**Left-leg brace for the gait test rig**

**Who and why**
- Our gait laboratory swings a braced leg through strides on its own rig. Its technicians need a knee-ankle-foot orthosis, a passive exoskeleton hung from the hip, made to one wearer's leg.
- On the rig it holds a dummy shank and foot. The wearer tries it on at the bench, without the rig's fittings.

**Leg**
- Hip axis 425 mm above the knee and 15 mm ahead; knee to ankle 400 mm; ankle to sole 80 mm.
- Knee 125 mm wide; ankle bones 75 mm.

**Rig**
- Mount: two M6 threaded holes, 50 and 72 mm above the hip axis.
- Hip rod: M8 bolt, 104 mm from the hip axis. Knee rod: M6 male thread, set for a 78 mm crank radius.
- The rig supplies all power, at hip level. No wiring on the brace.

**Targets**
- Hip: 15° back to 50° forward. Knee: straight to 90°, never past straight. Ankle: 30° toes down, 15° toes up.
- Loads: 45 N of shank and foot; 100 N backward on mid-calf; 15 N m at the knee as a swing ends; 10 N m at the ankle on its toes-down limit. It never bears body weight.
- Life: one million strides.
- Mass: 2.0 kg.
- Width from the leg's middle: 105 mm inward, to pass the other leg; 150 mm outward.
- Bare structural metal at least 3 mm off the skin; smooth fastener heads may touch. No grease. Leg fastenings open by hand.
- Joints come apart with hand tools.

**Volume, cost, maker**
- Ten a year, each for a different leg.
- Aim: €2,500 each, labour included.
- Maker: an orthopaedic workshop with a small machine shop. Models of the leg are the only tooling we pay for per wearer, and one technician builds each brace.

# The design

**What the leg and the rig ask of the knee**

I start with the knee, because its drive has to come from the hip. The shank and foot weigh 45 N, centred about 250 mm down, so a level shank needs 11 N m. The end of a swing gives 15 N m. The push on the calf is worse: 100 N at 245 mm is 24.5 N m. With the thigh 50° forward and the knee straight, the weight adds 45 N × 250 mm × sin 50° = 8.6 N m. Together, 33.1 N m sizes the drive.

The rig's knee rod could run straight to a lever on the shank. But over 65° of hip swing the knee travels 2 × 425 × sin 32.5° = 457 mm, and the rod would have to follow it. Cables over a 100 mm pulley would need two runs, each good for 660 N plus a pretension that the knee bearings carry all the time. I choose a rocker near the hip and one push rod down to a knee lever, which works both ways. Rocker, rod, lever and thigh form a parallelogram, so the rocker turns exactly as the knee does. The rocker's pivot lies 83 mm ahead of the hip. With the rig's rod at 78 mm radius, its hole passes 5 mm from the hip axis at about 44° of flexion, and there hip motion hardly disturbs the knee.

The lever's ball sits 67 mm behind and 65 mm below the knee axis, a radius of 93 mm. The push rod leans 13° forward. Its moment arm is 51 mm with the knee straight, 93 mm at mid travel and 68 mm at 100°. A lever pointing straight back would be left with 5 mm at 100°.

At its worst the rod carries 33.1 N m / 51 mm = 650 N in compression. An 8 mm aluminium rod, 437 mm between balls, buckles at about 727 N; a 7 mm one would buckle at about 426 N. Even 8 mm leaves only 12%, too little for a rod that is never quite straight. It must become 9 mm, good for about 1,165 N and some 13 g heavier; the model still has 8 mm. Bought M6 rod ends with jam nuts let the technician set its length.

**Carrying that load past the skin**

The drive goes on the outer side, where there is 150 mm of room. The inner side carries no part of it.

The uprights are 25 × 5 mm bars screwed to the thigh shell. In that same pose, the calf push, the weight and the linkage send 281 N backward and 665 N downward into the thigh. At the splice to the hip plate that is 281 × 298 − 665 × 42, or about 56 N m fore and aft. The push rod also runs some 22 mm outside the bar's middle and bends it sideways with about 14 N m. At a 7.2 mm screw hole the two add up to about 300 MPa. Aluminium 7075-T6 yields near 480 MPa; 6061 at about 275 would give way. Steel bars of this size would add about 0.4 kg.

Two 5 mm dowels 43 mm apart carry the splice moment: 1,300 N each, 66 MPa in shear. Two M5 bolts clamp it metal on metal, so no plastic creeps in that joint.

On the shank I use 10 mm stainless rods with welded eyes and tabs. They need no bending to each calf, because only the tabs find their place on the shell. The outer rod carries the whole drive. Bare, it would see 15 N m / 98 mm³ = 153 MPa below the lever on every hard swing. A 3 mm rib, nearly 15 mm high where the lever ends, brings that to about 40 MPa. Between eye and lever the rod stays bare. Just short of full flexion the calf push puts 258 N × 63 mm = 16 N m there, or 165 MPa against a yield near 205. Once the push rod is thicker, that is my tightest static margin.

**Pivots that lie flush and run dry**

A stock M8 countersunk head is about as deep as the bar. I turn a shallower screw that sits flush in the bar and pulls a 12 mm barrel nut onto the other face. At each pivot two PTFE-lined bushes run on the barrel without grease. If one knee takes everything, 722 N over two bushes of 12 × 6 mm is about 5 MPa, where such linings take some 140 MPa in slow motion.

The knee must never pass straight. A lug on each eye swings in a notch in the upright's head and meets it flat at 0° and 100°. If one side takes 15 N m at 12.2 mm radius, 1,230 N lands on 16 mm², or 76 MPa, against 205 in the eye's steel. A rubber buffer catches the rocker 5° before straight, so the metal seldom knocks. Another buffer ends the hip's swing at 20° back and 60° forward.

**Three shells from three models**

Ten different legs a year rule out moulds. Carbon laminate would be lighter, but the lay-up hours weigh on €2,500. I form polypropylene sheet over the leg models to a nominal 3.5 mm wall, then trim and drill it. The sheet is drawn down over the model, so the calf shell must never narrow above the ankle bones, or it would lock on. Forming can leave 2.1 mm in places, so the shell nuts have short sleeves that end inside the bar or tab.

Pinned ankle hinges would need a common axis and more metal. I buy two urethane flexures on 30 mm centres. Each end lies in a polypropylene cup welded to the full wall, with its floor milled afterwards. Behind the ankle the shells leave an open wedge, which closes rim on rim at 40° toes down. There 10 N m over 54 mm pulls each flexure with 93 N, or 1.2 MPa in its 11 × 7 mm waist; urethane breaks at some 30 MPa.

Webbing straps with hook tape close the thigh, and a foam pad lies under the forefoot.

**Building it and taking it apart**

The side bars are welded before any plastic is near. Their tabs serve as the drilling guide for the calf shell, with an alignment bar through both eyes; the uprights do the same for the thigh. Before that, the technician measures the thigh shell's wall along the outer upright's seat. Where it is under 3.5 mm, a polypropylene shim scraped to the difference goes under the bar and is drilled with the shell. With the shell on its leg model, a 3 mm gauge must then pass under the bar's upper end. The bushes are pressed in, the uprights go on the thigh shell and the side bars on the calf shell, and the flexures join calf and foot. Then thigh and shank meet at the knee pivots, and hanger, rocker, push rod and straps follow. There are no cables or hoses. The pivots open with 5 mm hexagon keys; new bushes need a press.

**Check against the brief**

Release waits for the laboratory's answer on mass, the thicker push rod, the fit of the knee stops, the broken bar edges, the costing and the tests named below.

- Rig interfaces: met. The hanger has M6 clearance holes at 50 and 72 mm, the hip plate an M8 clearance hole at 104 mm, and the rocker an M6 thread at 78 mm.
- Leg: met. The hip axis lies 425 mm above the knee and 15 mm ahead, the ankle 400 mm below it, and the uprights stand 138 mm apart at the 125 mm knee. The calf shell is 83 mm wide inside at the ankle, and the nut heads leave about 78 mm for 75 mm bones. The heel's floor lies 81 mm below the ankle axis; the foam pad holds the forefoot about 6 mm higher.
- Hip: met, 20° back to 60° forward. Knee: 90° is met, with a stop at 100°. The other hard stop is drawn at exactly 0°, but 0.1 mm of play or wear at its 12.2 mm radius lets the knee 0.5° past straight. The fit of lug and notch, with the bushes' play, has to be worked out. The last 5° must squeeze the buffer by about 4 mm, and the torque that this takes is to be tested.
- Ankle: 40° toes down, met. I allow 20° toes up, but only the flexures resist it; with no hard stop, that is to be tested.
- Loads: met for the uprights, shank rods, knee pivots and flexures by the sums above, with the bare rod the closest. The push rod stays open until it is 9 mm thick. The shells, the hip plate, the rocker and the pivots on the hip plate are to be tested.
- One million strides: to be tested. I estimate about two million, with the weld ends on the outer bar setting the limit, so their toes are dressed smooth.
- Mass: missed. I estimate 2.3 kg against 2.0 kg, even with a pocket in the hip plate and a slot in the rocker. The rib and the stainless bars are what I pay for life. I see no cheap way to shed 0.3 kg, so I ask the laboratory: can its rig and its trials take 2.3 kg?
- Width: met, 93.5 mm inward and 131.5 mm outward, both over the pivot domes.
- Skin: met at the outer upright, and otherwise to be tested. The closest place is where this upright runs on above the thigh shell: 3.5 mm off with the nominal wall, but under 3 mm if forming thins the bar's seat to 2.1 mm. There the shim between shell and bar makes up the missing wall, at most 3.5 − 2.1 = 1.4 mm, and brings the bar back to 2.1 + 1.4 = 3.5 mm for up to 8 g more. At the nominal wall it has no thickness, so it isn't drawn. The bar's edges must be broken on both faces; the model still has them sharp. The hip hanger, its pivot and its buffer stand where the wearer's hip would be, so they come off before a fitting.
- Hand-opened straps, hand tools for the joints: met.
- No grease: met at the bushes. The rod ends run steel on steel, so running them dry is to be tested.
- €2,500: not costed; parts and labour hours have to be priced first. Formed sheet, laser-cut bars and bought flexures, rod ends and bushes serve it.

One rule for service: a shell screw can end only 0.4 mm inside its nut where the wall is thinnest, so no longer screw may replace it.

design.py (build123d, millimetres) builds the pieces and their assembly, and ends with product, the parts list, where each made piece names the folder of its shop programs. Its other words: bodies: what moves as one, the first standing still; joins: how the copies of a body hold; joints: a tree, each at 0 in the pose drawn; holds_by: the pair that keeps a setting, or hand, or load; stops: copies that meet at the end of a range; loops: pins that close a linkage; springs: their two ends; order: each copy with the way it comes from, and how far; show: about six seconds of the product at work; stands: false if it is held, hung or bolted down; mounted: what a wall, door or bench holds; along: threaded on before the wire is fixed; flexes: a piece that bends as the hinge; bends: pressed aside as the other moves; part_of: the larger machine; in_place: wound, tied or threaded where it sits; carries: the load of its use; yearly: how many are made in a year; spec: the ratings, loads, sizes and flows of such a product; tolerances: datums, sizes and fits that matter, by piece. Part 1 of 2:

FILE: design.py
"""Knee-ankle-foot orthosis for a left leg, hung from the hip, with a push-rod linkage to the knee."""

import functools
import math

from build123d import *


def sin(degrees):
    return math.sin(math.radians(degrees))


def cos(degrees):
    return math.cos(math.radians(degrees))


def tan(degrees):
    return math.tan(math.radians(degrees))


def asin(ratio):
    return math.degrees(math.asin(ratio))


# Skeleton. x is forward, y points to the outer side; thigh and shank are drawn from the knee, the foot from the ankle.
KNEE_Z = 528
SHANK_L = 400
HIP_X, HIP_Z = 15, 425  # over the middle of the thigh
KNEE_POSE = 33
KNEE_RANGE = (0, 100)
HIP_RANGE = (-20, 60)
ANKLE_RANGE = (-40, 20)  # toes down until the rims meet behind the heel; toes up as far as the flexures are meant to bend
INNER, OUTER = -1, 1  # the two sides of the leg

# Shells: polypropylene sheet. The former can't wrap it round a model of the leg, and draws it down over one, as for a limb's socket
WALL = 3.5  # forming leaves it uneven, 2.1 at the thinnest; it is drawn even
THIGH_HALF = 62.5  # the model's half width at the knee
THIGH_TAPER = 3
OUTER_LEAN = 8  # the outer upright leans forward
THIGH_FULL = 2.5  # 2 would be an ellipse
THIGH_ROWS = [(10, -68, 88), (66, -75, 92), (122, -81, 96), (178, -88, 100), (234, -92, 104), (290, -95, 108), (346, -98, 112)]  # z, back, front
CALF_FULL = 2.3
CALF_ROWS = [  # z, back, widest place, front, half width; it keeps the room of the ankle bones all the way up, to leave its model
    (-10, -98, -28, 82, 58), (-55, -96, -28, 78, 56.5), (-100, -94, -28, 74, 55), (-145, -92, -27, 70, 53), (-190, -85, -24, 60, 50), (-235, -70, -19, 51, 47),
    (-280, -57, -13, 45, 44.5), (-325, -51, -7, 40, 43), (-370, -48, -3, 37, 42), (-415, -45, 0, 34, 41), (-460, -42, 2, 31, 40)]
FOOT_DRAFT = 2
FOOT_ROWS = [  # sole x, z; top x, z; inner side, keel, outer side; fullness of the inner and the outer half
    (-30, 66, 14, 72, -45.5, 0, 45.5, 2.5, 2.5), (-40, 30, 16, 70, -45.5, 0, 45.5, 2.5, 2.5), (-48, -8, 18, 68, -45.5, 0, 45.5, 2.5, 2.5),
    (-54, -44, 21, 66, -45.5, 0, 45.5, 2.7, 2.7), (-36, -73, 26, 62, -45.5, 0, 45.5, 3.3, 3.3), (0, -81, 36, 56, -45.5, 0, 45.5, 3.8, 3.8),
    (37, -76, 55, 46, -45, -2, 47, 3.8, 3.8), (72, -71, 79, 34, -45, -5, 49, 3.8, 3.8), (105, -74, 107, 23, -46, -8, 52, 4.5, 4),
    (138, -78, 138, 17, -48, -10, 54, 5.5, 4), (171, -78, 171, 16, -48, -10, 54, 5.5, 4), (204, -78, 204, 16, -48, -10, 54, 5.5, 4),
    (237, -78, 237, 16, -48, -10, 54, 5.5, 4), (270, -78, 270, 16, -48, -10, 54, 5.5, 4)]

# Trim lines seen from the side, one for each half: x, z, corner radius. Behind the ankle the rims open in a straight wedge,
# which closes at its far end as the toes drop: cuff and heel cup meet wall on wall at the back of the heel.
RIM_Z, WEDGE_X, WEDGE_L = 2.5, -2, 100  # the rims above and below the ankle; where the wedge begins, and how far it is drawn
CUFF_RISE, HEEL_FALL = 23.5, 13
THIGH_TRIM = {
    INNER: [(-110, 284, 0), (-90, 291, 100), (-50, 308, 200), (77, 329, 2), (62, 43, 3), (0, 32, 200), (-110, 25, 0)],
    OUTER: [(-110, 284, 0), (-90, 291, 50), (80, 300, 2), (42, 38, 3), (0, 32, 200), (-110, 25, 0)]}
CALF_CUFF = [(25, -376, 20), (11, RIM_Z - SHANK_L, 8), (WEDGE_X, RIM_Z - SHANK_L, 10), (WEDGE_X - WEDGE_L, RIM_Z + WEDGE_L * tan(CUFF_RISE) - SHANK_L, 0)]
CALF_TRIM = {
    INNER: [(-110, -104, 0), (-80, -104, 50), (-55, -98, 100), (52, -95, 2), (50, -160, 60), (38, -210, 150), (29, -290, 300), *CALF_CUFF],
    OUTER: [(-110, -104, 0), (-82, -104, 20), (-48, -80, 60), (31, -69, 2), (28, -290, 300), *CALF_CUFF]}
FOOT_HEEL = [(230, -100, 0), (WEDGE_X - WEDGE_L, -100, 0), (WEDGE_X - WEDGE_L, -RIM_Z - WEDGE_L * tan(HEEL_FALL), 0), (WEDGE_X, -RIM_Z, 10)]
FOOT_TRIM = {
    INNER: [*FOOT_HEEL, (8, -RIM_Z, 10), (22, -10, 20), (64, -18, 100), (206, -68, 30), (230, -69, 0)],
    OUTER: [*FOOT_HEEL, (16, -RIM_Z, 15), (42, -1, 20), (74, -11, 100), (128, -23, 100), (164, -39, 30), (208, -42, 20), (230, -70, 0)]}
FOOT_TOE = [(222, 66, 0), (228, 12, 50), (221, -35, 22), (192, -62, 0)]  # seen from above

# Footbed: a foam pad, flat under the forefoot and curled up the outer wall.
PAD_T = 3
PAD_Z, PAD_CURL_Y, PAD_R, PAD_CURL = -78, 13, 37, 80
PAD_PLAN = [(146, -31, 6), (130, 39, 4), (172, 49, 20), (208, 49, 6), (222, 40, 12), (224, 10, 40), (218, -31, 8)]

# Uprights and hip plate.
BAR_W, BAR_T, BAR_BEND_R = 25, 5, 25
BAR_Y = THIGH_HALF + 6.5  # inner face at the knee: nothing stands nearer to the skin
BAR_TOP = {INNER: 275, OUTER: 334}  # centre of the round upper end
SCREW_PITCH = 87
BAR_SCREWS_Z = [SCREW_PITCH * n for n in (1, 2, 3)]
PLATE_BOLTS_Z = (288, 331)  # two bolts clamp the plate to the upright, metal on metal
DOWELS_Z, DOWEL_D = (276, 319), 5  # ISO 2338 m6, in holes reamed through both; they carry the hip's moment
PLATE_Y = 89.5  # inner face of its upright part
PLATE_OUTLINE = [(23, 268, 10), (23, 382, 40), (1, 412, 20), (1, 438, 13), (106, 438, 14), (130, 389, 12), (67, 332, 20), (51, 268, 10)]  # upper half
PLATE_POCKET = [(36, 364, 6), (64, 364, 6), (66, 408, 8), (46, 425, 8), (24, 404, 8), (36, 388, 20)]  # in its outer face, to save weight
PLATE_POCKET_DEPTH = 3.5
HIP_DRIVE = (114, 394)  # the rig's hip rod is bolted here, M8
M5_CLEAR, M6_CLEAR, M8_CLEAR, M5_SINK = 5.5, 6.6, 8.4, 11.2  # ISO 273; ISO 10642

# Pivots: a flush screw clamps a dome-headed barrel nut onto the bar, and two flanged bushes run on the barrel. Only the dome shows.
# The screw's plain shank is a pilot in the bar's reamed hole and in the barrel's counterbore, and its thread runs out inside that counterbore.
PIN_D, PIN_FIT, PIN_END_PLAY = 12, 0.03, 0.2  # f7
SHORT_PIN, LONG_PIN = 14.5, 32  # the barrels' lengths
PIN_M, PIN_PITCH, PIN_TAPPED, PIN_CORE_PAST = 8, 1, 14.5, 1.5  # M8 x 1; the core hole goes that far into the dome
PIN_CORE = PIN_M - PIN_PITCH
PIN_SCREW_L, PIN_SINK, PIN_HEAD_RIM = 18, 14, 0.3  # the screw's length, and its countersink of 90 degrees
PILOT_D, PILOT_L, PILOT_LEAD, PILOT_BORE = 8.5, 6.5, 0.5, 5  # H7 / f7; its length from the head's face, its lead-in, the counterbore's depth
PIN_THREAD_L = PIN_SCREW_L - PILOT_L - PILOT_LEAD - 1.5 * PIN_PITCH
DOME_D, DOME_H, DOME_RIM, DOME_FLAT, DOME_R, KEY, KEY_DEPTH = 20, 5, 1, 7, 12, 5, 3
BUSH_D, BUSH_L, BUSH_FLANGE_D, BUSH_FLANGE_T, LEAD_IN = 14, 7, 20, 1, 0.8
EYE_T, ROCKER_HUB_L = (pin - 2 * BUSH_FLANGE_T - PIN_END_PLAY for pin in (SHORT_PIN, LONG_PIN))
EYE_D, NECK_W, NECK_L, NECK_R = 28, 14, 26, 8
HUB_D, ARM_W, HANGER_T, ROCKER_T = 22, 24, 6, 8  # of hanger and rocker
ROCKER_SLOT, SLOT_W, SLOT_DEPTH = (24, 64), 10, 5  # a blind slot lightens the rocker's arm
HANGER_HOLES = (50, 72)  # for two M6 bolts of the bench, clear of the plate's swing
HANGER_NOSE_L, HANGER_NOSE_D = 52, 14

# Knee stops: a lug on the eye's neck swings in a notch of the upright's head, and meets it flat on flat at either end.
LUG_R, LUG_HALF, LUG_H = 10.4, 22, 5.5  # its inner radius, half its angle, its height
NOTCH_R, NOTCH_CORNER = 8.6, 1.7

# Buffers: rubber sleeves of 60 Shore A on barrel nuts. One catches the rocker before the knee is straight; the other ends the hip's swing either way.
BUFFER_D, BUFFER_PLAY = 32, 0.5
KNEE_BUFFER_R, HIP_BUFFER_R = 49, 55  # from the rocker's and the hip's axis
BUFFER_LEAD = 5  # flexion at which the rocker meets its buffer

# Side bars of the shank: eye, rod and three tabs, TIG welded. The rod goes into the neck at its full diameter, with a 2 mm fillet all round.
ROD_D, ROD_L, ROD_CHAMFER = 10, 234, 1
ROD_LEAN, ROD_TOE_IN = 4.5, 3.5
SOCKET_D, SOCKET_DEPTH = 10.05, 10
TAB_T, TAB_BEND_R, TAB_REACH, TAB_LEG = 3, 4, 18, 16
WIDE_TAB, NARROW_TAB = (22, 11, 4), (16, 8, 7.5)  # width, length past the screw, corner radius
TABS = [(-115, -1), (-169, 1), (-246, -1)]  # z of the screw; behind or ahead of the rod

# The outer rod carries the whole knee drive from the lever to its tabs. A rib along its front deepens it there, and tapers as the moment falls.
RIB_T, RIB_Z = TAB_T, -72  # its upper end
RIB_L, RIB_PEAK, RIB_H, RIB_END_H = 165, 20, 16, 2  # its length, where and how high it is highest, its ends

# Knee linkage: lever, push rod and rocker make a parallelogram with the thigh, close beside the outer upright.
BALL_X, BALL_Z = -67, -65
LINK_LEAN = 13  # seen from the side
LEVER_T, LEVER_GRIP = 6, 2  # its root is coped, and reaches that far round the rod
LEVER_ROOT, LEVER_END = (-7, 33), [(48, 12, 25), (-8, 22, 3), (-10, 4, 2)]  # along and down from the ball
LEVER_EAR_D = 14  # the ball joint's head stands above the lever, on an ear
SPACER_D, SPACER_NOSE_D, SPACER_L, SPACER_BORE = 14, 9, 3, 6.1
ROCKER_R, ROCKER_END_D = math.hypot(BALL_X, BALL_Z), 16
KNEE_DRIVE_R = 78  # the rig's knee rod is screwed here, M6; in mid swing it passes the hip's axis, so that the hip hardly moves it
END_M, END_D, END_W, END_BALL_D, END_BALL_W, END_L, END_THREAD = 6, 18, 6.75, 12.7, 9, 30, 12  # ISO 12240-4 rod end, M6
PUSH_D, PUSH_END, PUSH_THREAD, PUSH_ENGAGED = 8, 18, 16, 10

# Ankle flexures: each end lies in a cup, which keeps it from turning and thickens the wall under its sleeve nut.
# A formed cavity would lock the calf shell on its model, so the cups are polypropylene pads, welded over their faces onto the full wall
FLEX_PITCH, FLEX_W, FLEX_WAIST, FLEX_WAIST_R, FLEX_T = 30, 15, 11, 10, 7
FLEX_Y = 47.2  # the cups' floors, milled after welding to a size from the shell's inside, whatever its wall
CUP_WALL, CUP_DEPTH, CUP_MOUTH, CUP_CHAMFER = 3.5, 4, 8, 1.5  # the mouth lies that far from the screw
CUP_BLANK = 8.2  # from its top into the shell's wall

# Flat-headed nuts inside the shells: thread, sleeve, its length, flange.
POST_M5 = (5, 7, 5, 14)  # knurled and pressed in; the sleeve runs on into bar or tab as a pilot, and ends within it on the thinnest wall
POST_M4 = (4, 6, 12, 12)  # the screw seats on this sleeve and squeezes the flexure by about a fifth
POST_FLANGE_T, POST_M5_HOLE, POST_M4_HOLE, POST_M4_THREAD = 1.5, 7.2, 6.2, 9.5  # the holes that the sleeves slip through
WASHER_T, WASHER_SINK = 1, 0.5  # ISO 7093; how far it sinks into the webbing

# Straps are loop-faced webbing. They double back through a loop, and hook tape sewn to the tail closes them on themselves.
STRAP_W, STRAP_T, STRAP_GAP = 28, 2, 0.1
HOOK_L, HOOK_W, HOOK_T, HOOK_MARGIN = 80, 25, 1.5, 3
STRAP_SCREW_X, STRAP_END = 5, 8
LOOP_BAR, LOOP_PITCH = 3.8, 12
STRAPS = {  # z; the loop's first bar and its slant; the centres that the strap turns about at the inner and outer edge
    "Upper": dict(z=211, bar=(53, -76.5), slant=18, inner=(68, -60), outer=(64, 69)),
    "Lower": dict(z=124, bar=(38, -75), slant=12, inner=(63, -57), outer=(52, 62))}
STRAP_TURN_R, STRAP_TIP_Y = 8, 40


# ---------------------------------------------------------------- places

THIGH = Pos(0, 0, KNEE_Z)
SHANK = THIGH * Rot(0, KNEE_POSE, 0)
FOOT = SHANK * Pos(0, 0, -SHANK_L)
SKIN_Y = THIGH_HALF + WALL / cos(THIGH_TAPER)  # the thigh shell's outside, carried on to the knee
EYE_Y = BAR_Y + BAR_T + BUSH_FLANGE_T  # the eye's face toward the upright
ROCKER_X, ROCKER_Z = HIP_Z * tan(LINK_LEAN), HIP_Z
CALF_SCREW_Z, FOOT_SCREW_Z = FLEX_PITCH / 2 - SHANK_L, -FLEX_PITCH / 2  # the flexures' screws, on the shank and on the foot


def across(x, y, z, side, x_dir=(1, 0, 0)):
    """A plane whose normal points across the leg, to that side."""
    return Plane((x, y, z), x_dir=x_dir, z_dir=(0, side, 0))


def thigh_seat(side, z, ahead=0):
    """The thigh shell's outside under an upright; the normal points outward."""
    x = ahead + (z * tan(OUTER_LEAN) if side == OUTER else 0)
    return Plane((x, side * (SKIN_Y + z * tan(THIGH_TAPER)), z), x_dir=(1, 0, 0), z_dir=(0, side * cos(THIGH_TAPER), -sin(THIGH_TAPER)))


def bar_seats(side):
    return [thigh_seat(side, z) for z in BAR_SCREWS_Z]


def strap_seats(side):
    return [thigh_seat(side, strap["z"], STRAP_SCREW_X * (side == INNER)) for strap in STRAPS.values()]


def ankle_seat(side, z):
    return across(0, side * FLEX_Y, z, side)


def eye_plane(side):
    """The eye's face against the upright, its normal toward the leg and x along the neck."""
    return across(0, side * EYE_Y, 0, -side, (-sin(ROD_LEAN), 0, -cos(ROD_LEAN)))


NECK_END = Plane((NECK_L, 0, LUG_H - NECK_W / 2), x_dir=(0, 1, 0), z_dir=(cos(ROD_TOE_IN), 0, sin(ROD_TOE_IN)))


def rod_plane(side):
    """Where the rod leaves the eye's neck, on the shank; the normal runs down the rod."""
    return Plane(eye_plane(side).location * NECK_END.location)


def level(line, z):
    """Where a plane's normal passes that height."""
    return line.origin + line.z_dir * ((z - line.origin.Z) / line.z_dir.Z)


OUTER_ROD = rod_plane(OUTER)
RIB_SEAT = Plane(level(OUTER_ROD, RIB_Z) + OUTER_ROD.x_dir * ROD_D / 2, x_dir=OUTER_ROD.z_dir, z_dir=OUTER_ROD.y_dir)  # its middle plane, x down the rod
RIB_EDGE = Plane(RIB_SEAT.from_local_coords((RIB_PEAK, RIB_H)), z_dir=RIB_SEAT.x_dir * (RIB_L - RIB_PEAK) + RIB_SEAT.y_dir * (RIB_END_H - RIB_H))


def meet(model, point, way):
    """The nearest point of a leg model on a line, and the normal there."""
    return min(skin(model).find_intersection_points(Axis(point, way)), key=lambda hit: (hit[0] - point).length)


@functools.cache
def tab_seats(side):
    """Each tab lies flat on the calf shell and slides round it until its leg meets the rod, or the rib's edge."""
    seats = []
    for z, ahead in TABS:
        on_rib = side == OUTER and ahead > 0
        rail = RIB_EDGE if on_rib else rod_plane(side)
        at = level(rail, z)
        x = at.X + ahead * TAB_REACH
        for _ in range(6):
            point, normal = meet(calf_model(), Vector(x, at.Y, z), (0, 1, 0))
            toward = normal.cross(rail.z_dir).normalized() * ahead * side
            half = RIB_T / 2 * abs(toward.dot(RIB_SEAT.z_dir)) if on_rib else ROD_D / 2
            x += ahead * 0.7 * (TAB_REACH + half - (at - point).dot(toward))
        seats.append(Plane(point + normal * WALL, x_dir=toward, z_dir=normal))
    return seats


def post_place(model, seat, post):
    """A sleeve nut under a seat, its flange's rim against the hollow inside of the shell."""
    rim = [seat.from_local_coords((post[3] / 2 * cos(a), post[3] / 2 * sin(a), -WALL)) for a in range(0, 360, 45)]
    return seat.offset(min(seat.to_local_coords(meet(model, p, seat.z_dir)[0]).Z for p in rim)).location


# ---------------------------------------------------------------- leg models and shells

def bulge(angle, full):
    """The radius of a unit superellipse."""
    return (abs(cos(angle)) ** full + abs(sin(angle)) ** full) ** (-1 / full)


def oval(z, back, inner, outer, front, half, full):
    """A section of the leg, widest at x = inner on one side and x = outer on the other."""
    points = []
    for a in range(0, 360, 10):
        mid, r = outer if a < 180 else inner, bulge(a, full)
        points.append((mid + r * cos(a) * (front - mid if cos(a) > 0 else mid - back), r * sin(a) * half, z))
    return Face(Wire(Edge.make_spline(points, periodic=True, parameters=list(range(len(points) + 1)))))


def trough(x, z, top_x, top_z, inner, keel, outer, inner_full, outer_full):
    """A section of the foot, from its top down round the sole and up again."""
    points = []
    for a in range(0, 181, 9):
        wide, r = (outer - keel, bulge(a, outer_full)) if a < 90 else (keel - inner, bulge(a, inner_full))
        down = r * sin(a)
        points.append((top_x + (x - top_x) * down, keel + r * cos(a) * (wide - down * (top_z - z) * tan(FOOT_DRAFT)), top_z + (z - top_z) * down))
    return Face(Wire([Edge.make_spline(points, parameters=list(range(len(points)))), Edge.make_line(points[-1], points[0])]))


@functools.cache
def thigh_model():
    with BuildPart() as model:
        loft([oval(z, back, 0, z * tan(OUTER_LEAN), front, THIGH_HALF + z * tan(THIGH_TAPER), THIGH_FULL) for z, back, front in THIGH_ROWS])
    return model.part


@functools.cache
def calf_model():
    with BuildPart() as model:
        loft([oval(z, back, mid, mid, front, half, CALF_FULL) for z, back, mid, front, half in CALF_ROWS])
    return model.part


@functools.cache
def foot_model():
    with BuildPart() as model:
        loft([trough(*row) for row in FOOT_ROWS])
    return model.part


@functools.cache
def skin(model):
    return model.faces().sort_by(SortBy.AREA)[-1]


def outline(corners):
    with BuildSketch() as sketch:
        with BuildLine():
            FilletPolyline([c[:2] for c in corners], radius=[c[2] for c in corners], close=True)
        make_face()
    return sketch.sketch


@functools.cache
def sheet(model):
    """The formed wall, untrimmed."""
    with BuildPart() as formed:
        thicken(skin(model), amount=WALL)
    return formed.part


def shell(model, trim, seats=(), ankle=()):
    with BuildPart() as kept:
        for side in (INNER, OUTER):
            extrude(Plane.XZ * outline(trim[side]), amount=100, dir=(0, side, 0))
    with BuildPart() as formed:
        add(sheet(model))
        add(kept.part, mode=Mode.INTERSECT)
        for holes, size in ((seats, POST_M5[1]), (ankle, POST_M4_HOLE)):
            for seat in holes:
                with Locations(seat):
                    Cylinder(size / 2, 5 * WALL, mode=Mode.SUBTRACT)
    return formed.part


def thigh_holes():
    """They are spotted through the uprights, with both knee holes on one alignment bar."""
    return [seat for side in (INNER, OUTER) for seat in bar_seats(side) + strap_seats(side)]


def calf_holes():
    """They are spotted through the welded tabs, with both eyes on one alignment bar."""
    return tab_seats(INNER) + tab_seats(OUTER)


def ankle_holes(z):
    return [ankle_seat(side, z) for side in (INNER, OUTER)]


def make_thigh_shell():
    return shell(thigh_model(), THIGH_TRIM, thigh_holes())


def make_calf_shell():
    return shell(calf_model(), CALF_TRIM, calf_holes(), ankle_holes(CALF_SCREW_Z))


def make_foot_shell():
    with BuildPart() as foot:
        add(shell(foot_model(), FOOT_TRIM, ankle=ankle_holes(FOOT_SCREW_Z)))
        extrude(outline([(-80, FOOT_TOE[0][1], 0), *FOOT_TOE, (-80, FOOT_TOE[-1][1], 0)]), amount=110, both=True, mode=Mode.INTERSECT)
    return foot.part


def cup_seat(side, z):
    """A cup's floor at its screw; x points to the ankle."""
    return across(0, side * FLEX_Y, z, side, (0, 0, 1 if z == FOOT_SCREW_Z else -1))


def cup_outline():
    r = FLEX_W / 2 + CUP_WALL
    with BuildSketch() as sketch:
        with BuildLine():
            CenterArc((0, 0), r, 90, 180)
            FilletPolyline((0, -r), (CUP_MOUTH, -r), (CUP_MOUTH, r), (0, r), radius=CUP_CHAMFER + 0.5)
        make_face()
    return sketch.sketch


def cup(model, side, z):
    seat = cup_seat(side, z)
    with BuildPart() as pad:
        with BuildSketch(seat.offset(CUP_DEPTH)):
            add(cup_outline())
        extrude(amount=-CUP_BLANK)
        chamfer(pad.edges().group_by(Axis(seat.origin, seat.z_dir))[-1], CUP_CHAMFER)
        with BuildSketch(seat):
            SlotCenterPoint((FLEX_PITCH / 2, 0), (0, 0), FLEX_W)
        extrude(amount=CUP_DEPTH, mode=Mode.SUBTRACT)
        with Locations(seat):
            Hole(POST_M4_HOLE / 2)
        add(sheet(model), mode=Mode.SUBTRACT)
    return pad.part


def make_inner_calf_cup():
    return cup(calf_model(), INNER, CALF_SCREW_Z)


def make_outer_calf_cup():
    return cup(calf_model(), OUTER, CALF_SCREW_Z)


def make_inner_foot_cup():
    return cup(foot_model(), INNER, FOOT_SCREW_Z)


def make_outer_foot_cup():
    return cup(foot_model(), OUTER, FOOT_SCREW_Z)


def pad_underside():
    with BuildLine(Plane.YZ.offset(90)) as section:
        Line((-50, PAD_Z), (PAD_CURL_Y, PAD_Z))
        CenterArc((PAD_CURL_Y, PAD_Z + PAD_R), PAD_R, -90, PAD_CURL)
    with BuildPart() as plan:
        extrude(outline(PAD_PLAN), amount=100, both=True)
    return Shell([(Face.extrude(edge, (140, 0, 0)) & plan.part).face() for edge in section.edges()])


def make_footbed():
    under = pad_underside()
    with BuildPart() as pad:
        for face in under.faces():
            thicken(face, amount=math.copysign(PAD_T, face.normal_at().Z))
    return pad.part


# ---------------------------------------------------------------- uprights and hip plate

def cranked(corners, side):
    """A wide strip of bar stock through three corners (y, z) of its face toward the leg, with one bend."""
    (y0, z0), (y1, z1), (y2, z2) = corners
    slopes = [math.atan2(y1 - y0, z1 - z0), math.atan2(y2 - y1, z2 - z1)]
    mid, half = sum(slopes) / 2, (slopes[1] - slopes[0]) / 2
    shift = BAR_T / math.cos(half)
    back = [(y2 + BAR_T / math.cos(slopes[1]), z2, 0), (y1 + shift * math.cos(mid), z1 - shift * math.sin(mid), BAR_BEND_R + BAR_T * (half < 0)), (y0 + BAR_T / math.cos(slopes[0]), z0, 0)]
    section = [(y0, z0, 0), (y1, z1, BAR_BEND_R + BAR_T * (half > 0)), (y2, z2, 0), *back]
    return Plane.YZ * outline([(side * y, z, r) for y, z, r in section])


KNEE_BEND_Z = (BAR_Y - SKIN_Y) / tan(THIGH_TAPER)
PLATE_SEAT_Y = SKIN_Y + BAR_T / cos(THIGH_TAPER)
PLATE_BEND_Z = (PLATE_Y - PLATE_SEAT_Y) / tan(THIGH_TAPER)


def buffer_lead(reach, end_d=ARM_W, length=1):
    """The angle between an arm, which may taper to end_d, and a buffer that it just touches."""
    return asin((ARM_W + BUFFER_D) / 2 / reach) - asin((ARM_W - end_d) / 2 / length)


HIP_BUFFER_A = 90 - HIP_RANGE[1] - buffer_lead(HIP_BUFFER_R)  # angles run from forward to upward
HANGER_NOSE_A = HIP_RANGE[0] + HIP_BUFFER_A - buffer_lead(HIP_BUFFER_R, HANGER_NOSE_D, HANGER_NOSE_L)
KNEE_BUFFER_A = math.degrees(math.atan2(BALL_Z, BALL_X)) - BUFFER_LEAD + buffer_lead(KNEE_BUFFER_R, ROCKER_END_D, ROCKER_R)

# The faces that the barrel nuts stand on; the normal runs along the barrel.
KNEE_PINS = [across(0, side * (BAR_Y + BAR_T), 0, side) for side in (INNER, OUTER)]
HIP_PINS = [across(HIP_X + r * cos(HIP_BUFFER_A), PLATE_Y, HIP_Z + r * sin(HIP_BUFFER_A), INNER) for r in (0, HIP_BUFFER_R)]
ROCKER_PINS = [across(ROCKER_X + r * cos(KNEE_BUFFER_A), PLATE_Y + BAR_T, ROCKER_Z + r * sin(KNEE_BUFFER_A), OUTER) for r in (0, KNEE_BUFFER_R)]
NOTCH_ENDS = (ROD_LEAN + KNEE_RANGE[0] - LUG_HALF, ROD_LEAN + KNEE_RANGE[1] + LUG_HALF)  # from downward to backward


def back_of(seat):
    """The bar's other face, its normal away from the barrel."""
    return Plane(seat.offset(-BAR_T).origin, x_dir=seat.x_dir, z_dir=-seat.z_dir)


def sunk_hole(size, sink):
    """A countersunk hole through one bar, from z = 0 down."""
    with BuildPart() as hole:
        with BuildSketch(Plane.XZ):
            Polygon((0, 1), (0, -BAR_T - 1), (size / 2, -BAR_T - 1), (size / 2, (size - sink) / 2), (sink / 2 + 1, 1), align=None)
        revolve(axis=Axis.Z)
    return hole.part


def notch():
    """The room in which the eye's lug swings."""
    first, last = NOTCH_ENDS
    with BuildSketch() as sketch:
        Polygon((0, 0), *[(-EYE_D * sin(a), -EYE_D * cos(a)) for a in (last, (first + last) / 2, first)], align=None)
        Circle(NOTCH_R, mode=Mode.SUBTRACT)
        fillet(sketch.vertices().sort_by_distance((0, 0, 0))[:2], NOTCH_CORNER)
    return sketch.sketch


def upright_outline(side):
    top = thigh_seat(side, BAR_TOP[side]).origin
    with BuildSketch() as sketch:
        SlotCenterPoint((top.X / 2, top.Z / 2), (top.X, top.Z), BAR_W)
        Circle(EYE_D / 2)
        add(notch(), mode=Mode.SUBTRACT)
    return sketch.sketch


def splice_seats(heights, bars):
    """Places on the outer upright's middle line, that many bars out from the shell."""
    return [thigh_seat(OUTER, z).offset(bars * BAR_T) for z in heights]


def plate_bolt_seats():
    return [back_of(seat) for seat in splice_seats(PLATE_BOLTS_Z, 1)]


def upright(side):
    with BuildPart() as bar:
        extrude(cranked([(BAR_Y, -20), (BAR_Y, KNEE_BEND_Z), (SKIN_Y + 360 * tan(THIGH_TAPER), 360)], side), amount=80, both=True)
        extrude(Plane.XZ * upright_outline(side), amount=100, both=True, mode=Mode.INTERSECT)
        with Locations(*bar_seats(side), *strap_seats(side)):
            Hole(POST_M5_HOLE / 2)
        with Locations(back_of(KNEE_PINS[side == OUTER])):
            add(sunk_hole(PILOT_D, PIN_SINK), mode=Mode.SUBTRACT)
        if side == OUTER:
            with Locations(*plate_bolt_seats()):
                add(sunk_hole(M5_CLEAR, M5_SINK), mode=Mode.SUBTRACT)
            with Locations(*splice_seats(DOWELS_Z, 1)):
                Hole(DOWEL_D / 2)
    return bar.part


def make_inner_upright():
    return upright(INNER)


def make_outer_upright():
    return upright(OUTER)


def hip_drive_seat():
    return across(HIP_DRIVE[0], PLATE_Y + BAR_T, HIP_DRIVE[1], OUTER)


def make_hip_plate():
    with BuildPart() as plate:
        extrude(cranked([(PLATE_SEAT_Y + 240 * tan(THIGH_TAPER), 240), (PLATE_Y, PLATE_BEND_Z), (PLATE_Y, 480)], OUTER), amount=140, both=True)
        extrude(Plane.XZ * outline(PLATE_OUTLINE), amount=100, both=True, mode=Mode.INTERSECT)
        with Locations(*splice_seats(PLATE_BOLTS_Z, 2)):
            Hole(M5_CLEAR / 2)
        with Locations(*splice_seats(DOWELS_Z, 2)):
            Hole(DOWEL_D / 2)
        with BuildSketch(Plane.XZ.offset(-PLATE_Y - BAR_T)):
            add(outline(PLATE_POCKET))
        extrude(amount=PLATE_POCKET_DEPTH, mode=Mode.SUBTRACT)
        with Locations(hip_drive_seat()):
            Hole(M8_CLEAR / 2)
        with Locations(*map(back_of, HIP_PINS + ROCKER_PINS)):
            add(sunk_hole(PILOT_D, PIN_SINK), mode=Mode.SUBTRACT)
    return plate.part


# ---------------------------------------------------------------- eye, hanger, rocker

def eye_outline():
    with BuildSketch() as sketch:
        Circle(EYE_D / 2)
        Rectangle(NECK_L + 1, NECK_W, align=(Align.MIN, Align.CENTER))
        fillet(sketch.vertices().filter_by_position(Axis.X, 1, EYE_D / 2), NECK_R)
    return sketch.sketch


def lug_outline():
    flank = [(NECK_W / 2 / tan(LUG_HALF), NECK_W / 2), (NECK_L + 1, NECK_W / 2)]
    with BuildSketch() as sketch:
        Polygon((0, 0), *[(x, -y) for x, y in flank], *reversed(flank), align=None)
        Circle(LUG_R, mode=Mode.SUBTRACT)
    return sketch.sketch


def bush_bore(length):
    """An H7 seat for two bushes, with a lead-in at each end, from z = 0 down."""
    r = BUSH_D / 2
    with BuildPart() as bore:
        with BuildSketch(Plane.XZ):
            Polygon((0, 0), (0, -length), (r + LEAD_IN, -length), (r, LEAD_IN - length), (r, -LEAD_IN), (r + LEAD_IN, 0), align=None)
        revolve(axis=Axis.Z)
    return bore.part


def make_knee_eye():
    with BuildPart() as eye:
        with BuildSketch():
            Circle(EYE_D / 2)
        extrude(amount=-EYE_T)
        extrude(eye_outline(), amount=LUG_H - NECK_W)
        extrude(lug_outline(), amount=LUG_H, dir=(0, 0, 1))
        split(bisect_by=NECK_END, keep=Keep.BOTTOM)
        add(bush_bore(EYE_T), mode=Mode.SUBTRACT)
        with Locations(NECK_END):
            Hole(SOCKET_D / 2, SOCKET_DEPTH)
    return eye.part


def hub_arm(arm, thick, hub_l, holes, size):
    with BuildPart() as piece:
        with BuildSketch(Plane.XY.offset(-hub_l)):
            add(arm)
        extrude(amount=thick)
        Cylinder(HUB_D / 2, hub_l, align=(Align.CENTER, Align.CENTER, Align.MAX))
        add(bush_bore(hub_l), mode=Mode.SUBTRACT)
        with Locations(*[(x, 0) for x in holes]):
            Hole(size / 2)
    return piece.part


def tapered(d0, d1, length):
    """An arm along x from a round end of d0 to one of d1."""
    lean = asin((d0 - d1) / 2 / length)
    with BuildSketch() as sketch:
        with BuildLine():
            root = CenterArc((0, 0), d0 / 2, 90 - lean, 180 + 2 * lean)
            tip = CenterArc((length, 0), d1 / 2, lean - 90, 180 - 2 * lean)
            Line(root @ 1, tip @ 0)
            Line(tip @ 1, root @ 0)
        make_face()
    return sketch.sketch


def hanger_outline():
    """The arm meets the hip's buffer as the thigh swings forward, the nose as it swings back."""
    with BuildSketch() as sketch:
        SlotCenterPoint((HANGER_HOLES[-1] / 2, 0), (0, 0), ARM_W)
        add(tapered(ARM_W, HANGER_NOSE_D, HANGER_NOSE_L), rotation=90 - HANGER_NOSE_A)
        fillet(sketch.vertices().sort_by_distance((0, ARM_W, 0))[0], ARM_W / 2)
    return sketch.sketch


def make_hip_hanger():
    return hub_arm(hanger_outline(), HANGER_T, EYE_T, HANGER_HOLES, M6_CLEAR)


def rocker_outline():
    return tapered(ARM_W, ROCKER_END_D, ROCKER_R)


def make_knee_rocker():  # its long hub keeps the arm a finger's room off the plate
    with BuildPart() as rocker:
        add(hub_arm(rocker_outline(), ROCKER_T, ROCKER_HUB_L, (KNEE_DRIVE_R, ROCKER_R), END_M))  # tapped M6
        with BuildSketch(Plane.XY.offset(ROCKER_T - ROCKER_HUB_L)):
            SlotCenterPoint((sum(ROCKER_SLOT) / 2, 0), (ROCKER_SLOT[0], 0), SLOT_W)
        extrude(amount=-SLOT_DEPTH, mode=Mode.SUBTRACT)
    return rocker.part


# ---------------------------------------------------------------- rods, pivots, tabs, lever

LEVER_Y = round(level(OUTER_ROD, BALL_Z - LEVER_ROOT[1] / 2).Y - LEVER_T / 2, 1)  # its face toward the leg: it stands on the rod's middle
LOW_BALL_Y = LEVER_Y + LEVER_T + SPACER_L + END_BALL_W / 2
TOP_BALL_Y = PLATE_Y + BAR_T + BUSH_FLANGE_T + ROCKER_HUB_L - ROCKER_T - SPACER_L - END_BALL_W / 2
LINK_SPAN = math.hypot(ROCKER_X, TOP_BALL_Y - LOW_BALL_Y, ROCKER_Z)
PUSH_L = round(LINK_SPAN - 2 * (END_L - PUSH_ENGAGED))


def turned(profile):
    with BuildPart() as piece:
        with BuildSketch(Plane.XZ):
            Polygon(*profile, align=None)
        revolve(axis=Axis.Z)
    return piece.part


def make_shank_rod():
    with BuildPart() as rod:
        with BuildSketch(Plane.XY.offset(-SOCKET_DEPTH)):
            Circle(ROD_D / 2)
        extrude(amount=SOCKET_DEPTH + ROD_L)
        chamfer(rod.edges().filter_by(GeomType.CIRCLE), ROD_CHAMFER)
    return rod.part


def rib_outline():
    return outline([(0, 0, 0), (RIB_L, 0, 0), (RIB_L, RIB_END_H, 1), (RIB_PEAK, RIB_H, 40), (0, RIB_END_H, 1)])


def make_rod_rib():
    with BuildPart() as rib:
        extrude(rib_outline(), amount=RIB_T / 2, both=True)
    return rib.part


def key_socket(top):
    """A broached hexagon over its drilled hole."""
    with BuildPart() as socket:
        extrude(hex_socket(top, KEY, KEY_DEPTH), amount=KEY_DEPTH)
        with Locations((0, 0, top)):
            Cylinder(KEY / 2, KEY_DEPTH + 0.5, align=(Align.CENTER, Align.CENTER, Align.MAX))
    return socket.part


def make_pivot_screw():  # its head is shallower than a stock one, to suit the bars
    r, pilot, head = PIN_M / 2, (PILOT_D - PIN_FIT) / 2, PIN_SINK / 2 - PIN_HEAD_RIM
    with BuildPart() as screw:
        with BuildSketch(Plane.XZ):
            Polygon((0, 0), (0, -PIN_SCREW_L), (r - 0.7, -PIN_SCREW_L), (r, 0.7 - PIN_SCREW_L), (r, -PILOT_L - PILOT_LEAD), (pilot, -PILOT_L),
                    (pilot, pilot - PIN_SINK / 2), (head, -PIN_HEAD_RIM), (head, 0), align=None)
        revolve(axis=Axis.Z)
        add(key_socket(0), mode=Mode.SUBTRACT)
    return screw.part


def barrel_nut(length):
    r, top = (PIN_D - PIN_FIT) / 2, length + DOME_H
    with BuildPart() as nut:
        with BuildSketch(Plane.XZ):
            with BuildLine():
                Polyline((DOME_FLAT / 2, top), (0, top), (0, 0), (r - 0.3, 0), (r, 0.3), (r, length), (DOME_D / 2, length), (DOME_D / 2, length + DOME_RIM))
                RadiusArc((DOME_D / 2, length + DOME_RIM), (DOME_FLAT / 2, top), -DOME_R)
            make_face()
        revolve(axis=Axis.Z)
        add(key_socket(top), mode=Mode.SUBTRACT)
        with Locations(Rot(180, 0, 0)):
            CounterBoreHole(PIN_CORE / 2, PIN_M / 2, PIN_TAPPED, length + PIN_CORE_PAST)  # tapped M8 x 1
        add(turned([(0, 0), (PILOT_D / 2, 0), (PILOT_D / 2, PILOT_BORE - (PILOT_D - PIN_M) / 2), (PIN_M / 2, PILOT_BORE), (0, PILOT_BORE)]), mode=Mode.SUBTRACT)
    return nut.part


def make_pivot_nut():
    return barrel_nut(SHORT_PIN)


def make_long_pivot_nut():
    return barrel_nut(LONG_PIN)


def buffer(pin):
    with BuildPart() as sleeve:
        with BuildSketch():
            Circle(BUFFER_D / 2)
            Circle(PIN_D / 2, mode=Mode.SUBTRACT)
        extrude(amount=pin - BUFFER_PLAY)
    return sleeve.part


def make_hip_buffer():
    return buffer(SHORT_PIN)


def make_knee_buffer():
    return buffer(LONG_PIN)


def make_push_rod():
    r, m = PUSH_D / 2, END_M / 2
    end = [(0, 0), (m - 0.7, 0), (m, 0.7), (m, PUSH_END), (r, PUSH_END + r - m)]  # M6
    return turned([*end, *[(x, PUSH_L - z) for x, z in reversed(end)]])


def make_ball_spacer():
    return turned([(SPACER_BORE / 2, 0), (SPACER_D / 2, 0), (SPACER_D / 2, 1), (SPACER_NOSE_D / 2, SPACER_L), (SPACER_BORE / 2, SPACER_L)])


def tab(width, past, corner):
    with BuildPart() as angle:
        section = [(-past, 0, 0), (TAB_REACH, 0, TAB_BEND_R + TAB_T), (TAB_REACH, TAB_LEG, 0), (TAB_REACH - TAB_T, TAB_LEG, 0), (TAB_REACH - TAB_T, TAB_T, TAB_BEND_R), (-past, TAB_T, 0)]
        extrude(Plane.XZ * outline(section), amount=width / 2, both=True)
        fillet(angle.edges().filter_by(Axis.Z).group_by(Axis.X)[0], corner)
        fillet(angle.edges().filter_by(Axis.X).group_by(Axis.Z)[-1], TAB_T)
        Hole(POST_M5_HOLE / 2)
    return angle.part


def make_wide_tab():
    return tab(*WIDE_TAB)


def make_narrow_tab():
    return tab(*NARROW_TAB)


LEVER_SEAT = across(BALL_X, LEVER_Y, BALL_Z, OUTER, (cos(ROD_LEAN), 0, -sin(ROD_LEAN)))
LEVER_COPE = Plane(LEVER_SEAT.location.inverse() * OUTER_ROD.location)  # the rod, as the lever sees it
LEVER_L = LEVER_COPE.origin.X - ROD_D / 2 + LEVER_GRIP


def lever_outline():
    with BuildSketch() as sketch:
        add(outline([*LEVER_END, *[(LEVER_L, down, 0) for down in LEVER_ROOT]]))
        Circle(LEVER_EAR_D / 2)
        fillet(sketch.vertices().sort_by_distance((LEVER_EAR_D / 2, 0, 0))[0], LEVER_EAR_D / 2)
    return sketch.sketch


def make_knee_lever():
    with BuildPart() as lever:
        extrude(lever_outline(), amount=LEVER_T)
        Hole(END_M / 2)  # tapped M6
        with BuildSketch(LEVER_COPE):
            Circle(ROD_D / 2)
        extrude(amount=ROD_L, mode=Mode.SUBTRACT)
    return lever.part


# ---------------------------------------------------------------- straps

def course(turns, left=0):
    """A band round centres (x, y, r); r > 0 turns left. Gives each straight run as start, end and heading."""
    runs = []
    for (x0, y0, r0), (x1, y1, r1) in zip(turns, turns[1:]):
        a = math.degrees(math.atan2(y1 - y0, x1 - x0) - math.asin((r1 - r0) / math.hypot(x1 - x0, y1 - y0)))
        runs.append((*[Vector(x + (r - left) * sin(a), y - (r - left) * cos(a)) for x, y, r in ((x0, y0, r0), (x1, y1, r1))], a))
    return runs


def band(turns, seat):
    with BuildPart() as webbing:
        with BuildSketch():
            with BuildLine():
                faces = [course(turns, left) for left in (STRAP_T / 2, -STRAP_T / 2)]
                for runs in faces:
                    for start, end, _ in runs:
                        Line(start, end)
                    for (_, end, a), (start, _, _) in zip(runs, runs[1:]):
                        TangentArc(end, start, tangent=(cos(a), sin(a)))
                Line(faces[0][0][0], faces[1][0][0])
                Line(faces[0][-1][1], faces[1][-1][1])
            make_face()
        extrude(amount=STRAP_W / 2, both=True)
        with Locations(across(seat.X, seat.Y, 0, OUTER)):
            Cylinder(M5_CLEAR / 2, 6 * STRAP_T, mode=Mode.SUBTRACT)
    return webbing.part


FOLD_R = 2 + STRAP_T / 2  # of the webbing's middle, round a bar of the loop
LAYER, TAIL_LAYER = STRAP_T + STRAP_GAP, STRAP_T + HOOK_T


def strap_anchor(name, side):
    return strap_seats(side)[list(STRAPS).index(name)].offset(BAR_T).origin


def loop_tab_turns(name):
    at, r = strap_anchor(name, INNER), 3 * STRAP_TURN_R
    x, y = at.X - STRAP_END, at.Y - STRAP_T / 2
    return [(x, y, 0), (BAR_W / 2, y + r, r), (*STRAPS[name]["bar"], -FOLD_R), (BAR_W / 2, y + r, -r - LAYER), (x, y - LAYER, 0)]


def strap_turns(name):
    at, strap, r = strap_anchor(name, OUTER), STRAPS[name], STRAP_TURN_R
    y = at.Y + STRAP_T / 2
    bar = (strap["bar"][0] + LOOP_PITCH * cos(strap["slant"]), strap["bar"][1] + LOOP_PITCH * sin(strap["slant"]))
    (x0, y0), (x1, y1) = strap["inner"], strap["outer"]
    slant = math.atan2(x1 - x0, y1 - y0)
    tip = (x0 + (STRAP_TIP_Y - y0) * math.tan(slant) + (r + TAIL_LAYER) / math.cos(slant), STRAP_TIP_Y, 0)
    return [(at.X - STRAP_END, y, 0), (at.X + BAR_W / 2, y - r, -r), (x1, y1, -r), (x0, y0, -r), (*bar, FOLD_R), (x0, y0, r + TAIL_LAYER), tip]


def hook_place(name):
    """Between a strap's tail and its span, from the tip back."""
    _, tip, heading = course(strap_turns(name), TAIL_LAYER / 2)[-1]
    return Pos(tip.X, tip.Y, STRAPS[name]["z"]) * Rot(0, 0, heading) * Pos(-HOOK_MARGIN - HOOK_L / 2, 0, 0)


def make_upper_loop_tab():
    return band(loop_tab_turns("Upper"), strap_anchor("Upper", INNER))


def make_lower_loop_tab():
    return band(loop_tab_turns("Lower"), strap_anchor("Lower", INNER))


def make_upper_strap():
    return band(strap_turns("Upper"), strap_anchor("Upper", OUTER))


def make_lower_strap():
    return band(strap_turns("Lower"), strap_anchor("Lower", OUTER))


# ---------------------------------------------------------------- bought parts

UP, DOWN = (Align.CENTER, Align.CENTER, Align.MIN), (Align.CENTER, Align.CENTER, Align.MAX)


def make_strap_loop():  # for 30 mm webbing
    with BuildPart() as loop:
        with BuildSketch(Plane.XZ):
            with Locations((LOOP_PITCH / 2, 0)):
                RectangleRounded(LOOP_PITCH + LOOP_BAR, STRAP_W + 2 + 2 * LOOP_BAR, LOOP_BAR + 1)
                RectangleRounded(LOOP_PITCH - LOOP_BAR, STRAP_W + 2, 1, mode=Mode.SUBTRACT)
        extrude(amount=LOOP_BAR / 2, both=True)
        fillet(loop.edges().filter_by(Plane.XZ), 0.47 * LOOP_BAR)
    return loop.part


def make_hook_tape():
    with BuildPart() as tape:
        Box(HOOK_L, HOOK_T, HOOK_W)
    return tape.part


def make_ankle_flexure():
    with BuildPart() as flexure:
        with BuildSketch():
            SlotCenterToCenter(FLEX_PITCH, FLEX_W, rotation=90)
            with Locations(*[(side * (FLEX_WAIST / 2 + FLEX_WAIST_R), 0) for side in (INNER, OUTER)]):
                Circle(FLEX_WAIST_R, mode=Mode.SUBTRACT)
        extrude(amount=FLEX_T)
        chamfer(flexure.edges().group_by(Axis.Z)[-1], 1.2)
        with GridLocations(0, FLEX_PITCH, 1, 2):
            Hole(POST_M4[1] / 2)
    return flexure.part


def make_shell_nut():
    thread, sleeve, length, flange = POST_M5
    with BuildPart() as nut:
        Cylinder(flange / 2, POST_FLANGE_T, align=DOWN)
        fillet(nut.edges().group_by(Axis.Z)[0], 0.6 * POST_FLANGE_T)
        Cylinder(sleeve / 2, length, align=UP)  # drawn to the root of its knurl
        chamfer(nut.edges().group_by(Axis.Z)[-1], 0.3)
        Hole(thread / 2)
    return nut.part


def make_ankle_nut():
    thread, sleeve, length, flange = POST_M4
    with BuildPart() as nut:
        Cylinder(flange / 2, POST_FLANGE_T, align=UP)
        fillet(nut.edges().group_by(Axis.Z)[-1], 0.6 * POST_FLANGE_T)
        Cylinder(sleeve / 2, length, align=DOWN)
        chamfer(nut.edges().group_by(Axis.Z)[0], 0.3)
        with Locations((0, 0, -length)):  # the thread, closed under the socket
            Cylinder(thread / 2, POST_M4_THREAD, align=UP, mode=Mode.SUBTRACT)
        extrude(hex_socket(POST_FLANGE_T, 3, 3), amount=3, mode=Mode.SUBTRACT)
    return nut.part


def make_strap_washer():
    with BuildPart() as washer:
        Cylinder(7.5, WASHER_T, align=UP)
        Hole(5.3 / 2)
    return washer.part


def hex_socket(top, key, depth):
    with BuildSketch(Plane.XY.offset(top - depth)) as socket:
        RegularPolygon(key / 2, 6, major_radius=False)
    return socket.sketch


def make_button_screw(d, length):
    head, high, key = {4: (7.6, 2.2, 2.5), 5: (9.5, 2.75, 3), 6: (10.5, 3.3, 4)}[d]
    with BuildPart() as screw:
        with BuildSketch(Plane.XZ):
            with BuildLine():
                Polyline((0.4 * d, high), (0, high), (0, -length), (0.38 * d, -length), (d / 2, 0.12 * d - length), (d / 2, 0), (head / 2, 0), (head / 2, 0.15 * high))
                RadiusArc((head / 2, 0.15 * high), (0.4 * d, high), -0.55 * head)
            make_face()
        revolve(axis=Axis.Z)
        extrude(hex_socket(high, key, 0.6 * high), amount=high, mode=Mode.SUBTRACT)
    return screw.part


def make_ankle_screw():
    with BuildPart() as screw:
        add(make_button_screw(4, 6))
        Cylinder(9.4 / 2, 0.8, align=UP)  # the collar keeps the flexure on its sleeve
    return screw.part


def make_plate_bolt():
    with BuildPart() as screw:
        add(turned([(0, 0), (0, -20), (2, -20), (2.5, -19.5), (2.5, 2.5 - M5_SINK / 2), (M5_SINK / 2, 0)]))
        extrude(hex_socket(0, 3, 2.2), amount=2.2, mode=Mode.SUBTRACT)
    return screw.part


def make_dowel():
    with BuildPart() as pin:
        Cylinder(DOWEL_D / 2, 2 * BAR_T, align=UP)
        chamfer(pin.edges().filter_by(GeomType.CIRCLE), 0.5)
    return pin.part


def make_nut(m, high, collar=0):
    flat = {5: 4, 6: 5}[m]
    with BuildPart() as nut:
        with BuildSketch():
            RegularPolygon(flat, 6, major_radius=False)
        extrude(amount=high)
        add(turned([(0, 0), (flat, 0), (1.2 * flat, 0.16 * flat), (1.2 * flat, high - 0.16 * flat), (flat, high), (0, high)]), mode=Mode.INTERSECT)
        if collar:
            with Locations((0, 0, high)):
                Cone(0.94 * flat, 0.8 * flat, collar, align=UP)
        Hole(m / 2)
    return nut.part


def make_bush():
    bore, r, end = PIN_D / 2, BUSH_D / 2, BUSH_FLANGE_T - BUSH_L  # sold over size for an H7 seat, and drawn as pressed in
    return turned([(bore, end), (r - 0.2, end), (r, end + 0.6), (r, 0), (BUSH_FLANGE_D / 2, 0), (BUSH_FLANGE_D / 2, BUSH_FLANGE_T),
                   (bore + 0.5, BUSH_FLANGE_T), (bore, BUSH_FLANGE_T - 0.5)])

def make_rod_end():
    with BuildPart() as body:
        Cylinder(END_D / 2, END_W, rotation=(90, 0, 0))
        fillet(body.edges().filter_by(GeomType.CIRCLE), 1)
        with Locations((0, 0, -END_L)):
            Cylinder(5, END_L - 7.7, align=UP)
        with BuildSketch(Plane.XY.offset(-END_L)):
            RegularPolygon(5.5, 6, major_radius=False)
        extrude(amount=5)
        with Locations((0, 0, -END_L)):
            Cylinder(END_M / 2, END_THREAD, align=UP, mode=Mode.SUBTRACT)
        Sphere(END_BALL_D / 2 + 0.03, mode=Mode.SUBTRACT)
    return body.part


def make_rod_end_ball():
    with BuildPart() as ball:
        Sphere(END_BALL_D / 2)
        Box(END_BALL_D, END_BALL_W, END_BALL_D, mode=Mode.INTERSECT)
        Cylinder(END_M / 2, END_BALL_W, rotation=(90, 0, 0), mode=Mode.SUBTRACT)
    return ball.part


# ---------------------------------------------------------------- assembly

SIDES = (INNER, OUTER)
LOW_BALL = (SHANK * Pos(BALL_X, LOW_BALL_Y, BALL_Z)).position
TOP_BALL = LOW_BALL + Vector(ROCKER_X, TOP_BALL_Y - LOW_BALL_Y, ROCKER_Z)
ROCKER_AT = (THIGH * Pos(ROCKER_X, TOP_BALL_Y, ROCKER_Z)).position
LINK = Plane(LOW_BALL, x_dir=(cos(LINK_LEAN), 0, -sin(LINK_LEAN)), z_dir=TOP_BALL - LOW_BALL).location  # it slants outward by 3 degrees
HIP_AT = (THIGH * Pos(HIP_X, PLATE_Y, HIP_Z)).position
HANGER = across(HIP_AT.X, PLATE_Y - BUSH_FLANGE_T, HIP_AT.Z, OUTER, (0, 0, 1)).location
ROCKER = across(ROCKER_AT.X, PLATE_Y + BAR_T + BUSH_FLANGE_T, ROCKER_AT.Z, INNER, TOP_BALL - ROCKER_AT).location
LEVER, RIB = SHANK * LEVER_SEAT.location, SHANK * RIB_SEAT.location
EYES = [SHANK * eye_plane(side).location for side in SIDES]
TAB_PLACES = [SHANK * seat.location for seat in calf_holes()]
ANKLE_PLACES = [link * post_place(model, seat, POST_M4) for link, model, z in ((SHANK, calf_model(), CALF_SCREW_Z), (FOOT, foot_model(), FOOT_SCREW_Z))
                for seat in ankle_holes(z)]
OVER = Rot(180, 0, 0)
PINS = [THIGH * seat.location for seat in KNEE_PINS + HIP_PINS + ROCKER_PINS]
HUBS = [(EYES[0], EYE_T), (EYES[1], EYE_T), (HANGER, EYE_T), (ROCKER, ROCKER_HUB_L)]


def on_bar(seat, height):
    return THIGH * seat.offset(BAR_T + height).location


def at_ball(ball, side, height):
    return across(ball.X, ball.Y, ball.Z, side).offset(height).location


BALLS = [(LOW_BALL, OUTER), (TOP_BALL, INNER)]  # each with the side that its screw comes from
STRAP_PLACES = [on_bar(seat, webbing - WASHER_SINK) for side, webbing in ((INNER, STRAP_T + LAYER), (OUTER, STRAP_T)) for seat in strap_seats(side)]

if __name__ == "__main__":
    eye, bush, pivot_screw, pivot_nut, long_nut = make_knee_eye(), make_bush(), make_pivot_screw(), make_pivot_nut(), make_long_pivot_nut()
    shell_post, ankle_post, strap_washer, jam_nut = make_shell_nut(), make_ankle_nut(), make_strap_washer(), make_nut(6, 3)
    bar_screw, tab_screw, ankle_screw = make_button_screw(5, 8), make_button_screw(5, 6), make_ankle_screw()
    long_screw, strap_screw, end_screw = make_button_screw(5, 12), make_button_screw(5, 10), make_button_screw(6, 20)
    shank_rod, wide_tab, narrow_tab, spacer = make_shank_rod(), make_wide_tab(), make_narrow_tab(), make_ball_spacer()
    flexure, loop, hook_tape, rod_end, ball = make_ankle_flexure(), make_strap_loop(), make_hook_tape(), make_rod_end(), make_rod_end_ball()
    plate_bolt, lock_nut, dowel = make_plate_bolt(), make_nut(5, 4.7, 1.5), make_dowel()
    upper, lower = (THIGH * Pos(0, 0, strap["z"]) for strap in STRAPS.values())
    assembly = Compound(children=[
        HANGER * make_hip_hanger(),  # Hip hanger-1
        THIGH * make_thigh_shell(),  # Thigh shell-1
        THIGH * make_inner_upright(),  # Inner upright-1
        THIGH * make_outer_upright(),  # Outer upright-1
        THIGH * make_hip_plate(),  # Hip plate-1
        SHANK * make_calf_shell(),  # Calf shell-1
        *[place * eye for place in EYES],  # Knee eye
        *[SHANK * rod_plane(side).location * shank_rod for side in SIDES],  # Shank rod
        *[TAB_PLACES[n] * wide_tab for n in (0, 3)],  # Wide tab
        *[TAB_PLACES[n] * narrow_tab for n in (1, 2, 4, 5)],  # Narrow tab
        LEVER * make_knee_lever(),  # Knee lever-1
        RIB * make_rod_rib(),  # Rod rib-1
        FOOT * make_foot_shell(),  # Foot shell-1
        FOOT * make_footbed(),  # Footbed-1
        SHANK * make_inner_calf_cup(),  # Inner calf cup-1
        SHANK * make_outer_calf_cup(),  # Outer calf cup-1
        FOOT * make_inner_foot_cup(),  # Inner foot cup-1
        FOOT * make_outer_foot_cup(),  # Outer foot cup-1
        *[FOOT * seat.location * flexure for seat in ankle_holes(0)],  # Ankle flexure
        ROCKER * make_knee_rocker(),  # Knee rocker-1
        *[at_ball(at, side, -END_BALL_W / 2 - SPACER_L) * spacer for at, side in BALLS],  # Ball spacer
        LINK * Pos(0, 0, (LINK_SPAN - PUSH_L) / 2) * make_push_rod(),  # Push rod-1
        *[place * rod_end for place in (LINK * OVER, LINK * Pos(0, 0, LINK_SPAN))],  # Rod end
        *[Pos(at) * ball for at, _ in BALLS],  # Rod end ball
        *[LINK * place * jam_nut for place in (Pos(0, 0, END_L), Pos(0, 0, LINK_SPAN - END_L) * OVER)],  # Jam nut
        *[at_ball(at, side, END_BALL_W / 2) * end_screw for at, side in BALLS],  # Rod end screw
        *[place * end * bush for place, length in HUBS for end in (Pos(), Pos(0, 0, -length) * OVER)],  # Bush
        *[place * Pos(0, 0, -BAR_T) * OVER * pivot_screw for place in PINS],  # Pivot screw
        *[place * pivot_nut for place in PINS[:4]],  # Pivot nut
        *[place * long_nut for place in PINS[4:]],  # Long pivot nut
        PINS[3] * make_hip_buffer(),  # Hip buffer-1
        PINS[5] * make_knee_buffer(),  # Knee buffer-1
        *[THIGH * seat.location * plate_bolt for seat in plate_bolt_seats()],  # Plate bolt
        *[THIGH * seat.location * lock_nut for seat in splice_seats(PLATE_BOLTS_Z, 2)],  # Lock nut
        *[THIGH * seat.location * dowel for seat in splice_seats(DOWELS_Z, 0)],  # Dowel
        *[THIGH * post_place(thigh_model(), seat, POST_M5) * shell_post for seat in thigh_holes()],  # Shell nut
        *[SHANK * post_place(calf_model(), seat, POST_M5) * shell_post for seat in calf_holes()],  # Shell nut
        *[place * OVER * ankle_post for place in ANKLE_PLACES],  # Ankle nut
        *[on_bar(seat, 0) * bar_screw for seat in bar_seats(INNER) + bar_seats(OUTER)],  # Upright screw
        *[place * strap_washer for place in STRAP_PLACES],  # Strap washer
        *[place * Pos(0, 0, WASHER_T) * long_screw for place in STRAP_PLACES[:2]],  # Long screw
        *[place * Pos(0, 0, WASHER_T) * strap_screw for place in STRAP_PLACES[2:]],  # Strap screw
        *[place * Pos(0, 0, TAB_T) * tab_screw for place in TAB_PLACES],  # Tab screw
        *[place * Pos(0, 0, POST_M4[2]) * ankle_screw for place in ANKLE_PLACES],  # Ankle screw
        upper * make_upper_loop_tab(),  # Upper loop tab-1
        lower * make_lower_loop_tab(),  # Lower loop tab-1
        upper * make_upper_strap(),  # Upper strap-1
        lower * make_lower_strap(),  # Lower strap-1
        *[THIGH * hook_place(name) * hook_tape for name in STRAPS],  # Hook tape
        *[THIGH * Pos(*strap["bar"], strap["z"]) * Rot(0, 0, strap["slant"]) * loop for strap in STRAPS.values()],  # Strap loop
    ])


def copies(name, *numbers):
    return [f"{name}-{n}" for n in numbers]


def made(name, material, finish, **more):
    return {name: {"folder": name.lower().replace(" ", "_"), "material": material, "finish": finish, **more}}


def tapped(start, end, male=False, d=6, pitch=1):
    return {"male": male, "d": d, "pitch": pitch, "from": list(start), "to": list(end)}


def put(names, way, travel, **more):
    return {"put": [names] if isinstance(names, str) else names, "from": [round(v, 4) for v in way], "travel": travel, **more}


def normal(place):
    return place.z_axis.direction


ALU, BAR_ALU, STEEL, PIN_STEEL = "aluminium 6061-T6", "aluminium 7075-T6", "stainless steel 304", "alloy steel 42CrMo4"  # the last is bought as quenched and tempered bar
SKIN, BLACK, RUBBER = "#d49a62 plastic", "black fabric", "rubber NR"
NUT_THREAD = tapped((0, 0, PILOT_BORE), (0, 0, PIN_TAPPED), False, PIN_M, PIN_PITCH)
ROD_END = "female rod end M6, right-hand, bore 6, 6.8 kN"
OUT, IN = Vector(0, 1, 0), Vector(0, -1, 0)
THIGH_OUT = {side: thigh_seat(side, 0).z_dir for side in SIDES}


def bushes(n):
    way = normal(HUBS[n][0])
    return [put(f"Bush-{2 * n + 1}", way, 8), put(f"Bush-{2 * n + 2}", -way, 8)]
